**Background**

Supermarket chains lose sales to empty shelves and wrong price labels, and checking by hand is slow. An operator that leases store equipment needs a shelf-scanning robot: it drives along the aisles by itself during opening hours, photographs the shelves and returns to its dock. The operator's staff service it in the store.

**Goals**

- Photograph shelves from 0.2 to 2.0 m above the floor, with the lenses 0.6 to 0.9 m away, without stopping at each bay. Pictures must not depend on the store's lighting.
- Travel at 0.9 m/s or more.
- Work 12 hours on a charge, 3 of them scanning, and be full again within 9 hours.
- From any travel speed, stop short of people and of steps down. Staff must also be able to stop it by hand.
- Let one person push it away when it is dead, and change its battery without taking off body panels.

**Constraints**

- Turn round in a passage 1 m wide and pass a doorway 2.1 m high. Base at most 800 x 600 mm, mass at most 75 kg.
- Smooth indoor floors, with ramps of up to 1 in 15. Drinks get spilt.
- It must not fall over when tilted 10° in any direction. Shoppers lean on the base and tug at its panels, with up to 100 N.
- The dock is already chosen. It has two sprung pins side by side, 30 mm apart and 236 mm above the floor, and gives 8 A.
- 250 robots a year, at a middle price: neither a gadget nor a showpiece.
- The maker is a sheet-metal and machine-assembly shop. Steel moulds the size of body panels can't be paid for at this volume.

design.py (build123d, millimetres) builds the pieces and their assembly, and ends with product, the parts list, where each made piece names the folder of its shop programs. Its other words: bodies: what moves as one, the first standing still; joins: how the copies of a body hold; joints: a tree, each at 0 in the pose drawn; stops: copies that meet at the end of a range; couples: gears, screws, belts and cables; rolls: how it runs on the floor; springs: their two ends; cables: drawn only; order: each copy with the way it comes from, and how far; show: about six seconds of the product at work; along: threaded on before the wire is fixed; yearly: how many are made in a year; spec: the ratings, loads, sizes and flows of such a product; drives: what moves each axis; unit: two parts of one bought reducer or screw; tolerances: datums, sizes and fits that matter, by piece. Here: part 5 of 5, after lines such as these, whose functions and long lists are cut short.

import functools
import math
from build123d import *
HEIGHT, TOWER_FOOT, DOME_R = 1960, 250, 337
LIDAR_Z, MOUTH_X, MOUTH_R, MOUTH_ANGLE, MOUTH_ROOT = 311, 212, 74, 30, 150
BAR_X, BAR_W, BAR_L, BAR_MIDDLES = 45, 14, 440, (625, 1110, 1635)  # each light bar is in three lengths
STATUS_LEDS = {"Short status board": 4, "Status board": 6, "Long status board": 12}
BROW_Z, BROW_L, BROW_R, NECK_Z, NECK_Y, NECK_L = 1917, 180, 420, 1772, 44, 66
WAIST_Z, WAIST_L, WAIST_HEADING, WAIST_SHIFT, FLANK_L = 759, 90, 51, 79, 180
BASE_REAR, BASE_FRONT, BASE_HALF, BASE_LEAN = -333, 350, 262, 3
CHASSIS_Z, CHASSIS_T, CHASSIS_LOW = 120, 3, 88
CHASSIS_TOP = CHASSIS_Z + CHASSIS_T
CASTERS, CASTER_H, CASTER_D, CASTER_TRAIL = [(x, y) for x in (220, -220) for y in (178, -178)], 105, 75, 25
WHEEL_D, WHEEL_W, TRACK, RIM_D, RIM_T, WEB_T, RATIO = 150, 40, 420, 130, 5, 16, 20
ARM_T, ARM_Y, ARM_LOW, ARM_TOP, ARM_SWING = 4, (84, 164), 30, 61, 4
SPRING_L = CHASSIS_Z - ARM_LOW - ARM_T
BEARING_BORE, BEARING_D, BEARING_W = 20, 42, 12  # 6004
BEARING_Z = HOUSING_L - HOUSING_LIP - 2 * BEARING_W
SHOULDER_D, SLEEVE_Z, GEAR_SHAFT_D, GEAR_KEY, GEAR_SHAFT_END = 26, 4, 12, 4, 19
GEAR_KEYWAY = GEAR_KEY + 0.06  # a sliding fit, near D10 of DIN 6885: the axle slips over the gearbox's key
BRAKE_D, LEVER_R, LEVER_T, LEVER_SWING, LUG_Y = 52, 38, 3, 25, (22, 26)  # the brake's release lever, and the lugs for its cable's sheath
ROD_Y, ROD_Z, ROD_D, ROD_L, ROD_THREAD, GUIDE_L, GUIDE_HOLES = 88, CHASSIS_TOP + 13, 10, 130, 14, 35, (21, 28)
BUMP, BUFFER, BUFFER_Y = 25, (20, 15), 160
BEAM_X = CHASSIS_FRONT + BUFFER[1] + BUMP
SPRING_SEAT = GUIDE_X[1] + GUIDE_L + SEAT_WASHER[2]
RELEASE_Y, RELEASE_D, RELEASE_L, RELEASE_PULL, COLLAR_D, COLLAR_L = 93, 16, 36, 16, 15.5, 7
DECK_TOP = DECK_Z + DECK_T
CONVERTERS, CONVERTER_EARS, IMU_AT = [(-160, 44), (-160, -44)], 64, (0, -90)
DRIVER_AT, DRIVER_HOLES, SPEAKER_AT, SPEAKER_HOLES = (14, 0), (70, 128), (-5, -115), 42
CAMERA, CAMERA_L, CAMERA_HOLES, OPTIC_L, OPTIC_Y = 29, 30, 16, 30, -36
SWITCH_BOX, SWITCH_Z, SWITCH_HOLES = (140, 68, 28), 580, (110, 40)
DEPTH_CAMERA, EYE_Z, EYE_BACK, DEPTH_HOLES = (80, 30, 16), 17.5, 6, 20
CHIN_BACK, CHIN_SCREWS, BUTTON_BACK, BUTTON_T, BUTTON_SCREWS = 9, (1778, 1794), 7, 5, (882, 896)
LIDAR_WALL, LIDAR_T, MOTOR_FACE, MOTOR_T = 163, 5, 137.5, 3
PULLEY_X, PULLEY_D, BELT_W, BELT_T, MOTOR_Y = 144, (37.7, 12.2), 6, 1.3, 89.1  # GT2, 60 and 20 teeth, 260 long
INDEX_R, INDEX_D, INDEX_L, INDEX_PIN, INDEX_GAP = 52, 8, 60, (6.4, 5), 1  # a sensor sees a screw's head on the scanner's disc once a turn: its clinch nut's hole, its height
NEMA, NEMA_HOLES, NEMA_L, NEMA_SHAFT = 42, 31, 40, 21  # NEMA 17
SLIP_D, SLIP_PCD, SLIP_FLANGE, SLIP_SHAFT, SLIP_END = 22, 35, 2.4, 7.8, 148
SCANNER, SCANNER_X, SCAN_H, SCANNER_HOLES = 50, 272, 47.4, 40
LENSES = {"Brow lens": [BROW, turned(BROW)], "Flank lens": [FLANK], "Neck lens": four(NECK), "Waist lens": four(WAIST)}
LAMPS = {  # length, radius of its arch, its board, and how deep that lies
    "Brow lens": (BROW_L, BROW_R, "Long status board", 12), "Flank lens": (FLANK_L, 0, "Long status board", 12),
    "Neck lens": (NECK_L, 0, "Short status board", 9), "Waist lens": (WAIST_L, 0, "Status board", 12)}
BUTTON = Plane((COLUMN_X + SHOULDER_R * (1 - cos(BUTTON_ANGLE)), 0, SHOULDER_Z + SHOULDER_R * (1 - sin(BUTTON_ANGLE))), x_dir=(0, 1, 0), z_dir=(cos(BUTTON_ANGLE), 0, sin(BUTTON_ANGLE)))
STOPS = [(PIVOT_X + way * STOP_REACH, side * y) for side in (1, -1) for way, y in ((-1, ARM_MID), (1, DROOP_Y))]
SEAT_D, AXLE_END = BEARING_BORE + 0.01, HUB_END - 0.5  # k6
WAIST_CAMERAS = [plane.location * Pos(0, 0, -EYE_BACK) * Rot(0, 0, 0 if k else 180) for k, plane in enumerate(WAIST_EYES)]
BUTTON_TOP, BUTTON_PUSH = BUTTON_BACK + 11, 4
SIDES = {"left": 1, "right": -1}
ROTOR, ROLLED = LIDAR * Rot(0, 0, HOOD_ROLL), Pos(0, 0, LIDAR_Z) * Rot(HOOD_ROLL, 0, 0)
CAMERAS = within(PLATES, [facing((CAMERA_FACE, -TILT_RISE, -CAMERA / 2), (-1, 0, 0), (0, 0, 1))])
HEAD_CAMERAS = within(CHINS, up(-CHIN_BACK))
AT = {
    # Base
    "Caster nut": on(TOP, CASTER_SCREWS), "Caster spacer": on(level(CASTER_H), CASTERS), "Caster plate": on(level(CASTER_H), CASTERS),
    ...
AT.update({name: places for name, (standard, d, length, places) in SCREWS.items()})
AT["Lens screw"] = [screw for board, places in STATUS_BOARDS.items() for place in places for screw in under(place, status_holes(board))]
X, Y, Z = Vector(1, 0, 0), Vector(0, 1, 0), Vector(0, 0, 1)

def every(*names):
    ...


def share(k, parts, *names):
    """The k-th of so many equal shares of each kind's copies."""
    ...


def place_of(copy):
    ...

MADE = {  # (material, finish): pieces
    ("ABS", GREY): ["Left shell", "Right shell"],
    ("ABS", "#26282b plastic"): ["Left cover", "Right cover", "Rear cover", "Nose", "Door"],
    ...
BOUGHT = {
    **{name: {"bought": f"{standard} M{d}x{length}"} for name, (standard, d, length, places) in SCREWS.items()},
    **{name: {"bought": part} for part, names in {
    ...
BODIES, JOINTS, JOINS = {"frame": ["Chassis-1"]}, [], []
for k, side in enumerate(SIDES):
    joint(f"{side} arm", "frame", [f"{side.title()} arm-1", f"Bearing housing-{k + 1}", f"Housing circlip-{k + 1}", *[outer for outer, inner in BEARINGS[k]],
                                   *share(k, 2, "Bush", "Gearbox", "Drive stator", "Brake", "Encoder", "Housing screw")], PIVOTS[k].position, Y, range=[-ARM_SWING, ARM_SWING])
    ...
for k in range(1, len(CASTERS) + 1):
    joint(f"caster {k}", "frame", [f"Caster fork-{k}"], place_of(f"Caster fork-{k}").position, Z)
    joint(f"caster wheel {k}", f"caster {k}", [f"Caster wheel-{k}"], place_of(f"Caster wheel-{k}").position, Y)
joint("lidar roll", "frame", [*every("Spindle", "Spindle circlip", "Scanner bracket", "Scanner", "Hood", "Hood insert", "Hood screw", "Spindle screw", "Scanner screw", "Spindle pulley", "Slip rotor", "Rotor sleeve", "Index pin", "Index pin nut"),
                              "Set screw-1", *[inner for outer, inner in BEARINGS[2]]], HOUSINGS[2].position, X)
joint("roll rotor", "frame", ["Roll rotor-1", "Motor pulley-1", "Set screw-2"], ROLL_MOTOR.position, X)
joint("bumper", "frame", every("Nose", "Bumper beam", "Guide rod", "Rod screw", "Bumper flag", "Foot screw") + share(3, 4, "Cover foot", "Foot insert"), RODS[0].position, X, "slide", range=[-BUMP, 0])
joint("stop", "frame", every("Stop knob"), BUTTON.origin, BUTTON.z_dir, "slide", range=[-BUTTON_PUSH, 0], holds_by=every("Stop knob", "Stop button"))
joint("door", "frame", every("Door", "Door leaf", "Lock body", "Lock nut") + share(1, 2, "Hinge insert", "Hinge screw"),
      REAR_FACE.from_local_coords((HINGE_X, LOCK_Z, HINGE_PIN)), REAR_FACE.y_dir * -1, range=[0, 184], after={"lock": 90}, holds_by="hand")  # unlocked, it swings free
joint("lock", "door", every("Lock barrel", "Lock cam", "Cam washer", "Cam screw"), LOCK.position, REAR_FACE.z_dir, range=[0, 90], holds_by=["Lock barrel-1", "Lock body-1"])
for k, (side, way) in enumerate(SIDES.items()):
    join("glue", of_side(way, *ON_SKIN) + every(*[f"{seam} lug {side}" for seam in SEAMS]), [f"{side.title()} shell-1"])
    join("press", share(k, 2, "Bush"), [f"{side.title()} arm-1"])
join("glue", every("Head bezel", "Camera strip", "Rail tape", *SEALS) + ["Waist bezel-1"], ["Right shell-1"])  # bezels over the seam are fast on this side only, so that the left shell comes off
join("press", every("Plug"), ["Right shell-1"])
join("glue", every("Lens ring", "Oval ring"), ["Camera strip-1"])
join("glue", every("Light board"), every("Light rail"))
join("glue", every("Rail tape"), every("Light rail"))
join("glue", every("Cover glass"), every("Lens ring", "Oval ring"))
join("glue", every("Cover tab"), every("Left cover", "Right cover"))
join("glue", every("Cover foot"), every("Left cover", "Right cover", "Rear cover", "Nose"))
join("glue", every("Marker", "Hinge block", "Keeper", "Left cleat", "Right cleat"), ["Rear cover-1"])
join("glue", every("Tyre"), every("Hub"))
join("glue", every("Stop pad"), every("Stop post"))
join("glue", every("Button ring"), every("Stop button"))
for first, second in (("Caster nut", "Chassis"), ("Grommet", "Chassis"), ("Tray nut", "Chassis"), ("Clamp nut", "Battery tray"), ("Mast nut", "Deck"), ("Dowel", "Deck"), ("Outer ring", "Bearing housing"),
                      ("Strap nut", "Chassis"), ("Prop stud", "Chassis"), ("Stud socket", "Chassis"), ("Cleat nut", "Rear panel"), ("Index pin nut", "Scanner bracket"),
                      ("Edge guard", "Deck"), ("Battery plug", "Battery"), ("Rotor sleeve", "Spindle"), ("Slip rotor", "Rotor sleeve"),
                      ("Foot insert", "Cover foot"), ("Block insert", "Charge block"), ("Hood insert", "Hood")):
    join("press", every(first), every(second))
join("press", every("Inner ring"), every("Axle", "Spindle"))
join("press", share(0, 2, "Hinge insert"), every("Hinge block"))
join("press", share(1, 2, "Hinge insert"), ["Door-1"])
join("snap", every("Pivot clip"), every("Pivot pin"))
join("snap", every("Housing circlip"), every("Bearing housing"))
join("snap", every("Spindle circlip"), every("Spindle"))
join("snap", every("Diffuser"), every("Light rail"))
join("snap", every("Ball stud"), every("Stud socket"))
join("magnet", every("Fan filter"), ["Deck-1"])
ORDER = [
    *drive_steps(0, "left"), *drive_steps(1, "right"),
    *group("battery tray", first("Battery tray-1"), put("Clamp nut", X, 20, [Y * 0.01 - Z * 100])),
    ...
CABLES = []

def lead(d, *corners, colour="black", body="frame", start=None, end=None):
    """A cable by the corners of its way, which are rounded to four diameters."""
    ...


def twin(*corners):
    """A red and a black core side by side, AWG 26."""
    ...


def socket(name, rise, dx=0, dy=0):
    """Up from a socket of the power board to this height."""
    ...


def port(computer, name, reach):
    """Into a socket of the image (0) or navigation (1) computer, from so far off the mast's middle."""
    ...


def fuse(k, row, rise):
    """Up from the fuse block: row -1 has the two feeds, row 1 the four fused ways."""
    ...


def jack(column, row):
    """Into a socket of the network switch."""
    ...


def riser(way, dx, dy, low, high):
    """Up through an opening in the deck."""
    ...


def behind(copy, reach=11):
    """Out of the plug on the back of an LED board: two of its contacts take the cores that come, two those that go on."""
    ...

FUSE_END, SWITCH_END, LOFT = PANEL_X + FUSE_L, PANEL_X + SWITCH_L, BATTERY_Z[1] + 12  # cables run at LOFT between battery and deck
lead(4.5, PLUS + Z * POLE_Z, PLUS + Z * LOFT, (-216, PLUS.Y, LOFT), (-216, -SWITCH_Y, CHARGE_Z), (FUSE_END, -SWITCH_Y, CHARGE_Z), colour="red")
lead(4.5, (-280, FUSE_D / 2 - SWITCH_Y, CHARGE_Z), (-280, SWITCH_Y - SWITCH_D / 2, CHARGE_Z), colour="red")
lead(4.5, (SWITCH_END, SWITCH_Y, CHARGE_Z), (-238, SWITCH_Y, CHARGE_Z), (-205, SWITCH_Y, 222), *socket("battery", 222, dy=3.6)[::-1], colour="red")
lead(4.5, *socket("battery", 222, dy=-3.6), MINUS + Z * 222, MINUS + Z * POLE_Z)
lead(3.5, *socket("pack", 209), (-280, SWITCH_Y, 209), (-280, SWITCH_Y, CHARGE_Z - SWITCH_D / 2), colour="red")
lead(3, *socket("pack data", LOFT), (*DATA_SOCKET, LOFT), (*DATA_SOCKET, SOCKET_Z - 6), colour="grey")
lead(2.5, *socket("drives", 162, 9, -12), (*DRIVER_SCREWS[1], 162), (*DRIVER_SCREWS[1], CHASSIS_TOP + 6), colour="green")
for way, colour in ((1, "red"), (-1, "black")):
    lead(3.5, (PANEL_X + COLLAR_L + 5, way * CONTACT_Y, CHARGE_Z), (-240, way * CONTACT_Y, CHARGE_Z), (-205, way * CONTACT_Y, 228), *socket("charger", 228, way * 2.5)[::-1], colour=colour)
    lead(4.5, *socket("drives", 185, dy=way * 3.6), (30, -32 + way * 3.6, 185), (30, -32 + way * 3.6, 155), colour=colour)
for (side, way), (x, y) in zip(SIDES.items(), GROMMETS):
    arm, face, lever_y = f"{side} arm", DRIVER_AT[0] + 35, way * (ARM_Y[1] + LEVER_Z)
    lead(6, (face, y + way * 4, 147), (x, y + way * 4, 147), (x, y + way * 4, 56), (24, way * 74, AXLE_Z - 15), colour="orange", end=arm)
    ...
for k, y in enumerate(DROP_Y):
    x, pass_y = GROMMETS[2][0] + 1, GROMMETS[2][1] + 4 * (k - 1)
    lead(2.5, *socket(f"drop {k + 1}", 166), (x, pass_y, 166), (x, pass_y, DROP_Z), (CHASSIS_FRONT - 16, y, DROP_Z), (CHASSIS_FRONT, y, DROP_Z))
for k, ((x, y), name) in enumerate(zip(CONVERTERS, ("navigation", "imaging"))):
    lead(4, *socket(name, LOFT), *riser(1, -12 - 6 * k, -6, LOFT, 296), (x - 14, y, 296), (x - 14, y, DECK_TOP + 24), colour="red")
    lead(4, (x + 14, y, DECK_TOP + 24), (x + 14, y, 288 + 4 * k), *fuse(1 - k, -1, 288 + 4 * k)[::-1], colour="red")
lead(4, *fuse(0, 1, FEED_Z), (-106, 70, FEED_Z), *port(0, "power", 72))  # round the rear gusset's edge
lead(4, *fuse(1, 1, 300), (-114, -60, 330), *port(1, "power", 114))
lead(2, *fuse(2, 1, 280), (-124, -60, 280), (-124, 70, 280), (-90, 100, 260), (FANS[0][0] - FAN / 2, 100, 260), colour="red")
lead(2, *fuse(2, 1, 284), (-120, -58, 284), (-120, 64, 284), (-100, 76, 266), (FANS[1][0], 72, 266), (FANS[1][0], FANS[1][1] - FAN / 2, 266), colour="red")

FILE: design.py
lead(3, *fuse(3, 1, LIDAR_Z), (96, -62, LIDAR_Z), (96, -3, LIDAR_Z), (MOTOR_FACE - 28, -3, LIDAR_Z), colour="red")
lead(3, (MOTOR_FACE - 28, 3, LIDAR_Z), (96, 3, LIDAR_Z), (96, 3, 374), (102, 56, 410), *port(1, "lan 1", 102), colour="blue")
lead(3, *[(ROLLED * Pos(x, 0, z)).position for x, z in ((SLIP_END, 0), (232, 0), (232, -28), (SCANNER_X - SCANNER / 2, -28))], body="lidar roll")
lead(3.5, *socket("roll", 196), *riser(0, 8, 2, 196, 354), (118, MOTOR_Y, 354), (118, MOTOR_Y, LIDAR_Z + NEMA / 2))
INDEX_END = (AT["Index sensor"][0] * Pos(0, 0, -INDEX_L)).position
lead(3, *socket("index", 190), *riser(0, 15, -2, 190, INDEX_END.Z), INDEX_END - X * 16 - Y * 40, INDEX_END - X * 16, INDEX_END)
lead(3.5, *socket("network", 188), *riser(0, -4, 2, 188, 320), (122, -20, 385), (116, 46, 425), (112, 46, SWITCH_Z), (SWITCH_BOX[0] / 2, 46, SWITCH_Z), colour="red")
lead(3.5, *socket("stop", 176), *riser(0, -16, -6, 176, 320), (95, -24, 620), (95, -24, 760), *[BUTTON.from_local_coords((0, 0, -BUTTON_BACK - deep)) for deep in (46, 32)], colour="yellow")
lead(3, (*SPEAKER_AT, CHASSIS_TOP + 20), (*SPEAKER_AT, LOFT - 5), *riser(1, 6, -8, LOFT - 5, 380), *port(1, "usb 7", 104), colour="grey")
lead(3, (*IMU_AT, DECK_TOP + 12), (*IMU_AT, 296), (-122, -55, 296), *port(1, "usb 8", 122), colour="grey")
lead(3, (-10, 40, 155), (-10, 40, 208), *riser(1, 16, 6, 208, 370), *port(1, "serial 1", 100), colour="grey")
lead(3, *socket("computer", 206), *riser(1, 8, 10, 206, 370), *port(1, "serial 2", 110), colour="grey")
for k, name in enumerate(("lan 1", "lan 2")):
    lead(3, *port(k, name, 86 - 8 * k)[::-1], (86 - 8 * k, 79, 546), *jack(6 - k, 1), colour="blue")
for k, camera in enumerate(CAMERAS):
    start = (camera * Pos(6 - CAMERA / 2, 0, -20)).position
    x, y, over = -62 + 7 * (k % 5), 20 - 8 * (k // 5), 652 + 8 * (k // 5)
    lead(3, start, (x, y, start.Z), (x, y, over), (*jack(k % 5, k // 5)[0][:2], over), *jack(k % 5, k // 5), colour="blue")
for k, camera in enumerate(HEAD_CAMERAS):
    start = (camera * Pos((1 - 2 * k) * DEPTH_CAMERA[0] / 2, 0, -8)).position
    lead(3, start, start + Y * 17, (-58 - 6 * k, 66, start.Z + 16), (-58 - 6 * k, 66, 720), (-98 - 6 * k, 56, 660), *port(1, f"usb {k + 1}", 98 + 6 * k), colour="grey")
for k, camera in enumerate(WAIST_CAMERAS):
    start, turn = [(camera * Pos(0, DEPTH_CAMERA[1] - EYE_Z + rise, -8)).position for rise in (0, 16 + 5 * k)]
    z = turn.Z if k else 640
    lead(3, start, turn, (100, 56, z), (-110 - 5 * k, 57, z - 2), *port(1, f"usb {k + 3}", 110 + 5 * k), colour="grey")
for k, antenna in enumerate(AT["Antenna"]):
    foot = antenna.position - Z * 8
    lead(2, foot, foot - Z * 18, (58 + 6 * k, 64, foot.Z - 30), (58 + 6 * k, 64, 690), (90 + 5 * k, 58, 640), *port(1, f"aerial {k + 1}", 90 + 5 * k))
for bar, way in enumerate((1, -1)):
    boards = sorted(share(bar, 2, "Light board"), key=lambda copy: place_of(copy).position.Z)
    twin(*socket(f"white {bar + 1}", 200), (way * 44, -6, 200), (way * 44, -6, 300), (way * BAR_X, -24, 380), *behind(boards[0], 22)[::-1])
    for lower, upper in zip(boards, boards[1:]):
        twin(*behind(lower, 18), *behind(upper, 22)[::-1])
LAMP_BOARDS = {lens: copy for board in STATUS_LEDS for lens, copy in zip(every(*[name for name in LENSES if LAMPS[name][2] == board]), every(board))}
for plug, trunk, hops in (("blue 1", [*riser(1, -2, 2, 218, 420), (-128, 40, 640)], [("Waist lens-4", []), ("Flank lens-1", [(-60, 58, WAIST_Z)]), ("Waist lens-1", [(60, 58, WAIST_Z)]),
                                                                     ("Neck lens-1", [(76, 58, 790), (76, 60, NECK_Z)]), ("Brow lens-1", [(74, 62, NECK_Z + 10), (74, 62, BROW_Z)]),
                                                                     ("Neck lens-4", [(-74, 62, BROW_Z), (-74, 62, NECK_Z)])]),
                          ("blue 2", [*riser(0, 2, -8, 182, 320), (112, -30, 480), (94, -40, 640), (94, -40, 720)],
                     [("Waist lens-2", []), ("Neck lens-2", [(76, -26, 790), (76, -24, NECK_Z)]), ("Brow lens-2", [(72, -22, NECK_Z + 10), (72, -22, BROW_Z)]),
                      ("Neck lens-3", [(-72, -22, BROW_Z), (-72, -22, NECK_Z + 10)]), ("Waist lens-3", [(-76, -24, NECK_Z), (-76, -26, 790)])])):
    start = socket(plug, trunk[0][2]) + trunk
    for lens, via in hops:
        twin(*start, *via, *behind(LAMP_BOARDS[lens])[::-1])
        start = behind(LAMP_BOARDS[lens])

product = {
    "name": "Shelf-scanning robot", "yearly": 250,
    "pieces": {**{name: {"folder": name.lower().replace(" ", "_"), "material": material, "finish": finish} for (material, finish), names in MADE.items() for name in names}, **BOUGHT},
    "bodies": BODIES, "joins": JOINS, "joints": JOINTS,
    "stops": [*[{"joint": f"{side} arm", "at": way * ARM_SWING, "between": [f"{side.title()} arm-1", f"Stop pad-{2 * k + n}"]} for k, side in enumerate(SIDES) for way, n in ((1, 1), (-1, 2))],
              {"joint": "bumper", "at": -BUMP, "between": ["Bumper beam-1", "Buffer-1"]}, {"joint": "bumper", "at": 0, "between": ["Bumper flag-1", "Guide block-1"]},
              *[{"joint": "stop", "at": at, "between": ["Stop knob-1", "Stop button-1"]} for at in (-BUTTON_PUSH, 0)],
              *[{"joint": f"{side} release", "at": at, "between": share(k, 2, "Release knob", "Release body")} for k, side in enumerate(SIDES) for at in (0, RELEASE_PULL)],
              {"joint": "door", "at": 0, "between": ["Door-1", "Keeper-1"]}],
    "couples": [*[{"follows": f"{side} rotor", "drive": f"{side} wheel", "ratio": RATIO, "between": [f"Drive rotor-{k + 1}", f"Gearbox output-{k + 1}"], "unit": True} for k, side in enumerate(SIDES)],
                *[{"follows": f"{side} brake", "drive": f"{side} release", "ratio": LEVER_SWING / RELEASE_PULL, "cable": True} for k, side in enumerate(SIDES)],
                {"follows": "roll rotor", "drive": "lidar roll", "between": ["Motor pulley-1", "Spindle pulley-1"], "belt": "Belt-1"}],
    "springs": [*[{"copy": f"Wheel spring-{k + 1}", "from": ["frame", [x, y, CHASSIS_Z]], "to": [f"{side} arm", [x, y, CHASSIS_Z - SPRING_L]]} for k, (side, (x, y)) in enumerate(zip(SIDES, STOPS[::2]))],
                *[{"copy": f"Bumper spring-{k + 1}", "from": ["frame", [SPRING_SEAT, y, ROD_Z]], "to": ["bumper", [BEAM_X, y, ROD_Z]]} for k, y in enumerate((ROD_Y, -ROD_Y))]],
    "rolls": {"along": [1, 0, 0], "wheels": [[f"{side} wheel", f"Tyre-{k + 1}"] for k, side in enumerate(SIDES)] + [[f"caster wheel {k + 1}", f"Caster wheel-{k + 1}"] for k in range(len(CASTERS))]},
    "drives": [*[{"joint": f"{side} wheel", "by": [f"Drive stator-{k + 1}", f"Drive rotor-{k + 1}"], "rated": 4, "peak": 12, "speed": 780, "brake": True} for k, side in enumerate(SIDES)],
               {"joint": "lidar roll", "by": ["Roll motor-1", "Roll rotor-1"], "rated": 0.6, "peak": 1, "speed": 360, "brake": False}],
    # Supply: the pack, 25.6 V, 50 Ah, through a 25 A fuse and the main switch to the power board; 4 mm2 cores. A strap ties its minus to the chassis.
    #   Drive rail, 25.6 V, 20 A peak: two relays in series, each on one contact of the stop button and on a transistor of its own. Gates drop the first for a bumper or drop sensor
    #     or a silent watchdog; the microcontroller closes the second after precharge, and only on a new start command and with both contacts read open. It feeds the motor controller
    #     and the roll motor with its own driver (1.5 A).
    #   Brakes, 0.3 A each to lift and a third of the power to hold: from the control rail (2 A), not the drive rail, through one contact of the stop button, a relay on the other,
    #     and a MOSFET; third lead through the grommet, with the release switch's cores. Two knobs behind the door release them by hand, with or without power.
    #   Navigation rail, 25.6 V, 5 A: the left converter. Its 12 V feed, through the fuse block, the upper computer (5 A), the fans (1 A) and the scanner behind the slip ring (1 A).
    #   Imaging rail, 25.6 V, 5 A, on a relay that is closed only for a scan: the right converter with the lower computer (5 A fuse), and the PoE switch with the nine cameras.
    #   Light rail, 25.6 V, 3 A: white bars (0.74 A each) and blue lamps (0.23 A), on two MOSFETs.   5 V, 0.2 A, from the board's regulator: logic and drop sensors.
    #   Wheel motors: controller, 15 A a channel, three-phase lead through a grommet. Encoders and Hall sensors: controller's inputs, the lead beside it.
    #   Drop sensors, bumper sensors, index sensor and stop button: the board's inputs, a lead and a plug each.
    #   Upper computer: depth cameras, inertial sensor and speaker by USB; scanner and switch by Ethernet; controller and power board by serial leads, the board's with the RS-485 bus
    #     of the pack's gauge and the roll motor. Lower computer and cameras: Ethernet to the switch.
    #   Charging, 8 A: from the two contacts behind the door's port through a 10 A fuse, an ideal diode and a relay that the dock's voltage closes, to the pack's side of the main switch.
    #     The board reads the dock's voltage. The docked robot draws 1.9 A, so that a day's 45 Ah are back in 7.5 hours; switched off, in 6.
    #   Speed: scanner and head cameras guard the way at 1 m/s. The drop sensors, which look 150 mm ahead of the casters, stop it from 0.75 m/s, and the bumper from the 0.25 m/s
    #     at which it passes close to things or reverses. Within 2 m of a step on its map it keeps to 0.4 m/s and doesn't reverse.
    "cables": CABLES,
    "order": ORDER,
    "tolerances": {"Axle": {"general": "ISO 2768-mK", "datums": [[SHOULDER_D / 2 - 1, 0, BEARING_Z], [-SEAT_D / 2, 0, BEARING_Z + BEARING_W]],
                            "features": [{"at": [GEAR_SHAFT_D / 2 + 1, side * GEAR_KEYWAY / 2, GEAR_SHAFT_END / 2], "place": 0.012} for side in SIDES.values()]}},
    "show": [{"light": True, "seconds": 0.5}, {"move": {"roll": 700, "lidar roll": 720}, "seconds": 3, "steady": True}, {"move": {"roll": 0, "lidar roll": 1260}, "seconds": 2.5, "steady": True}],
    # A scan adds 90 W: computer 25, cameras and switch 27, white bars 38. The watts are the mean of 12 hours with 3 of scanning, which take 1140 of the pack's 1280 Wh.
    "spec": {"grams": 64000, "size": [BASE_FRONT - BASE_REAR, 2 * BASE_HALF, HEIGHT], "volts": 25.6, "watts": 95, "run_hours": 12}}
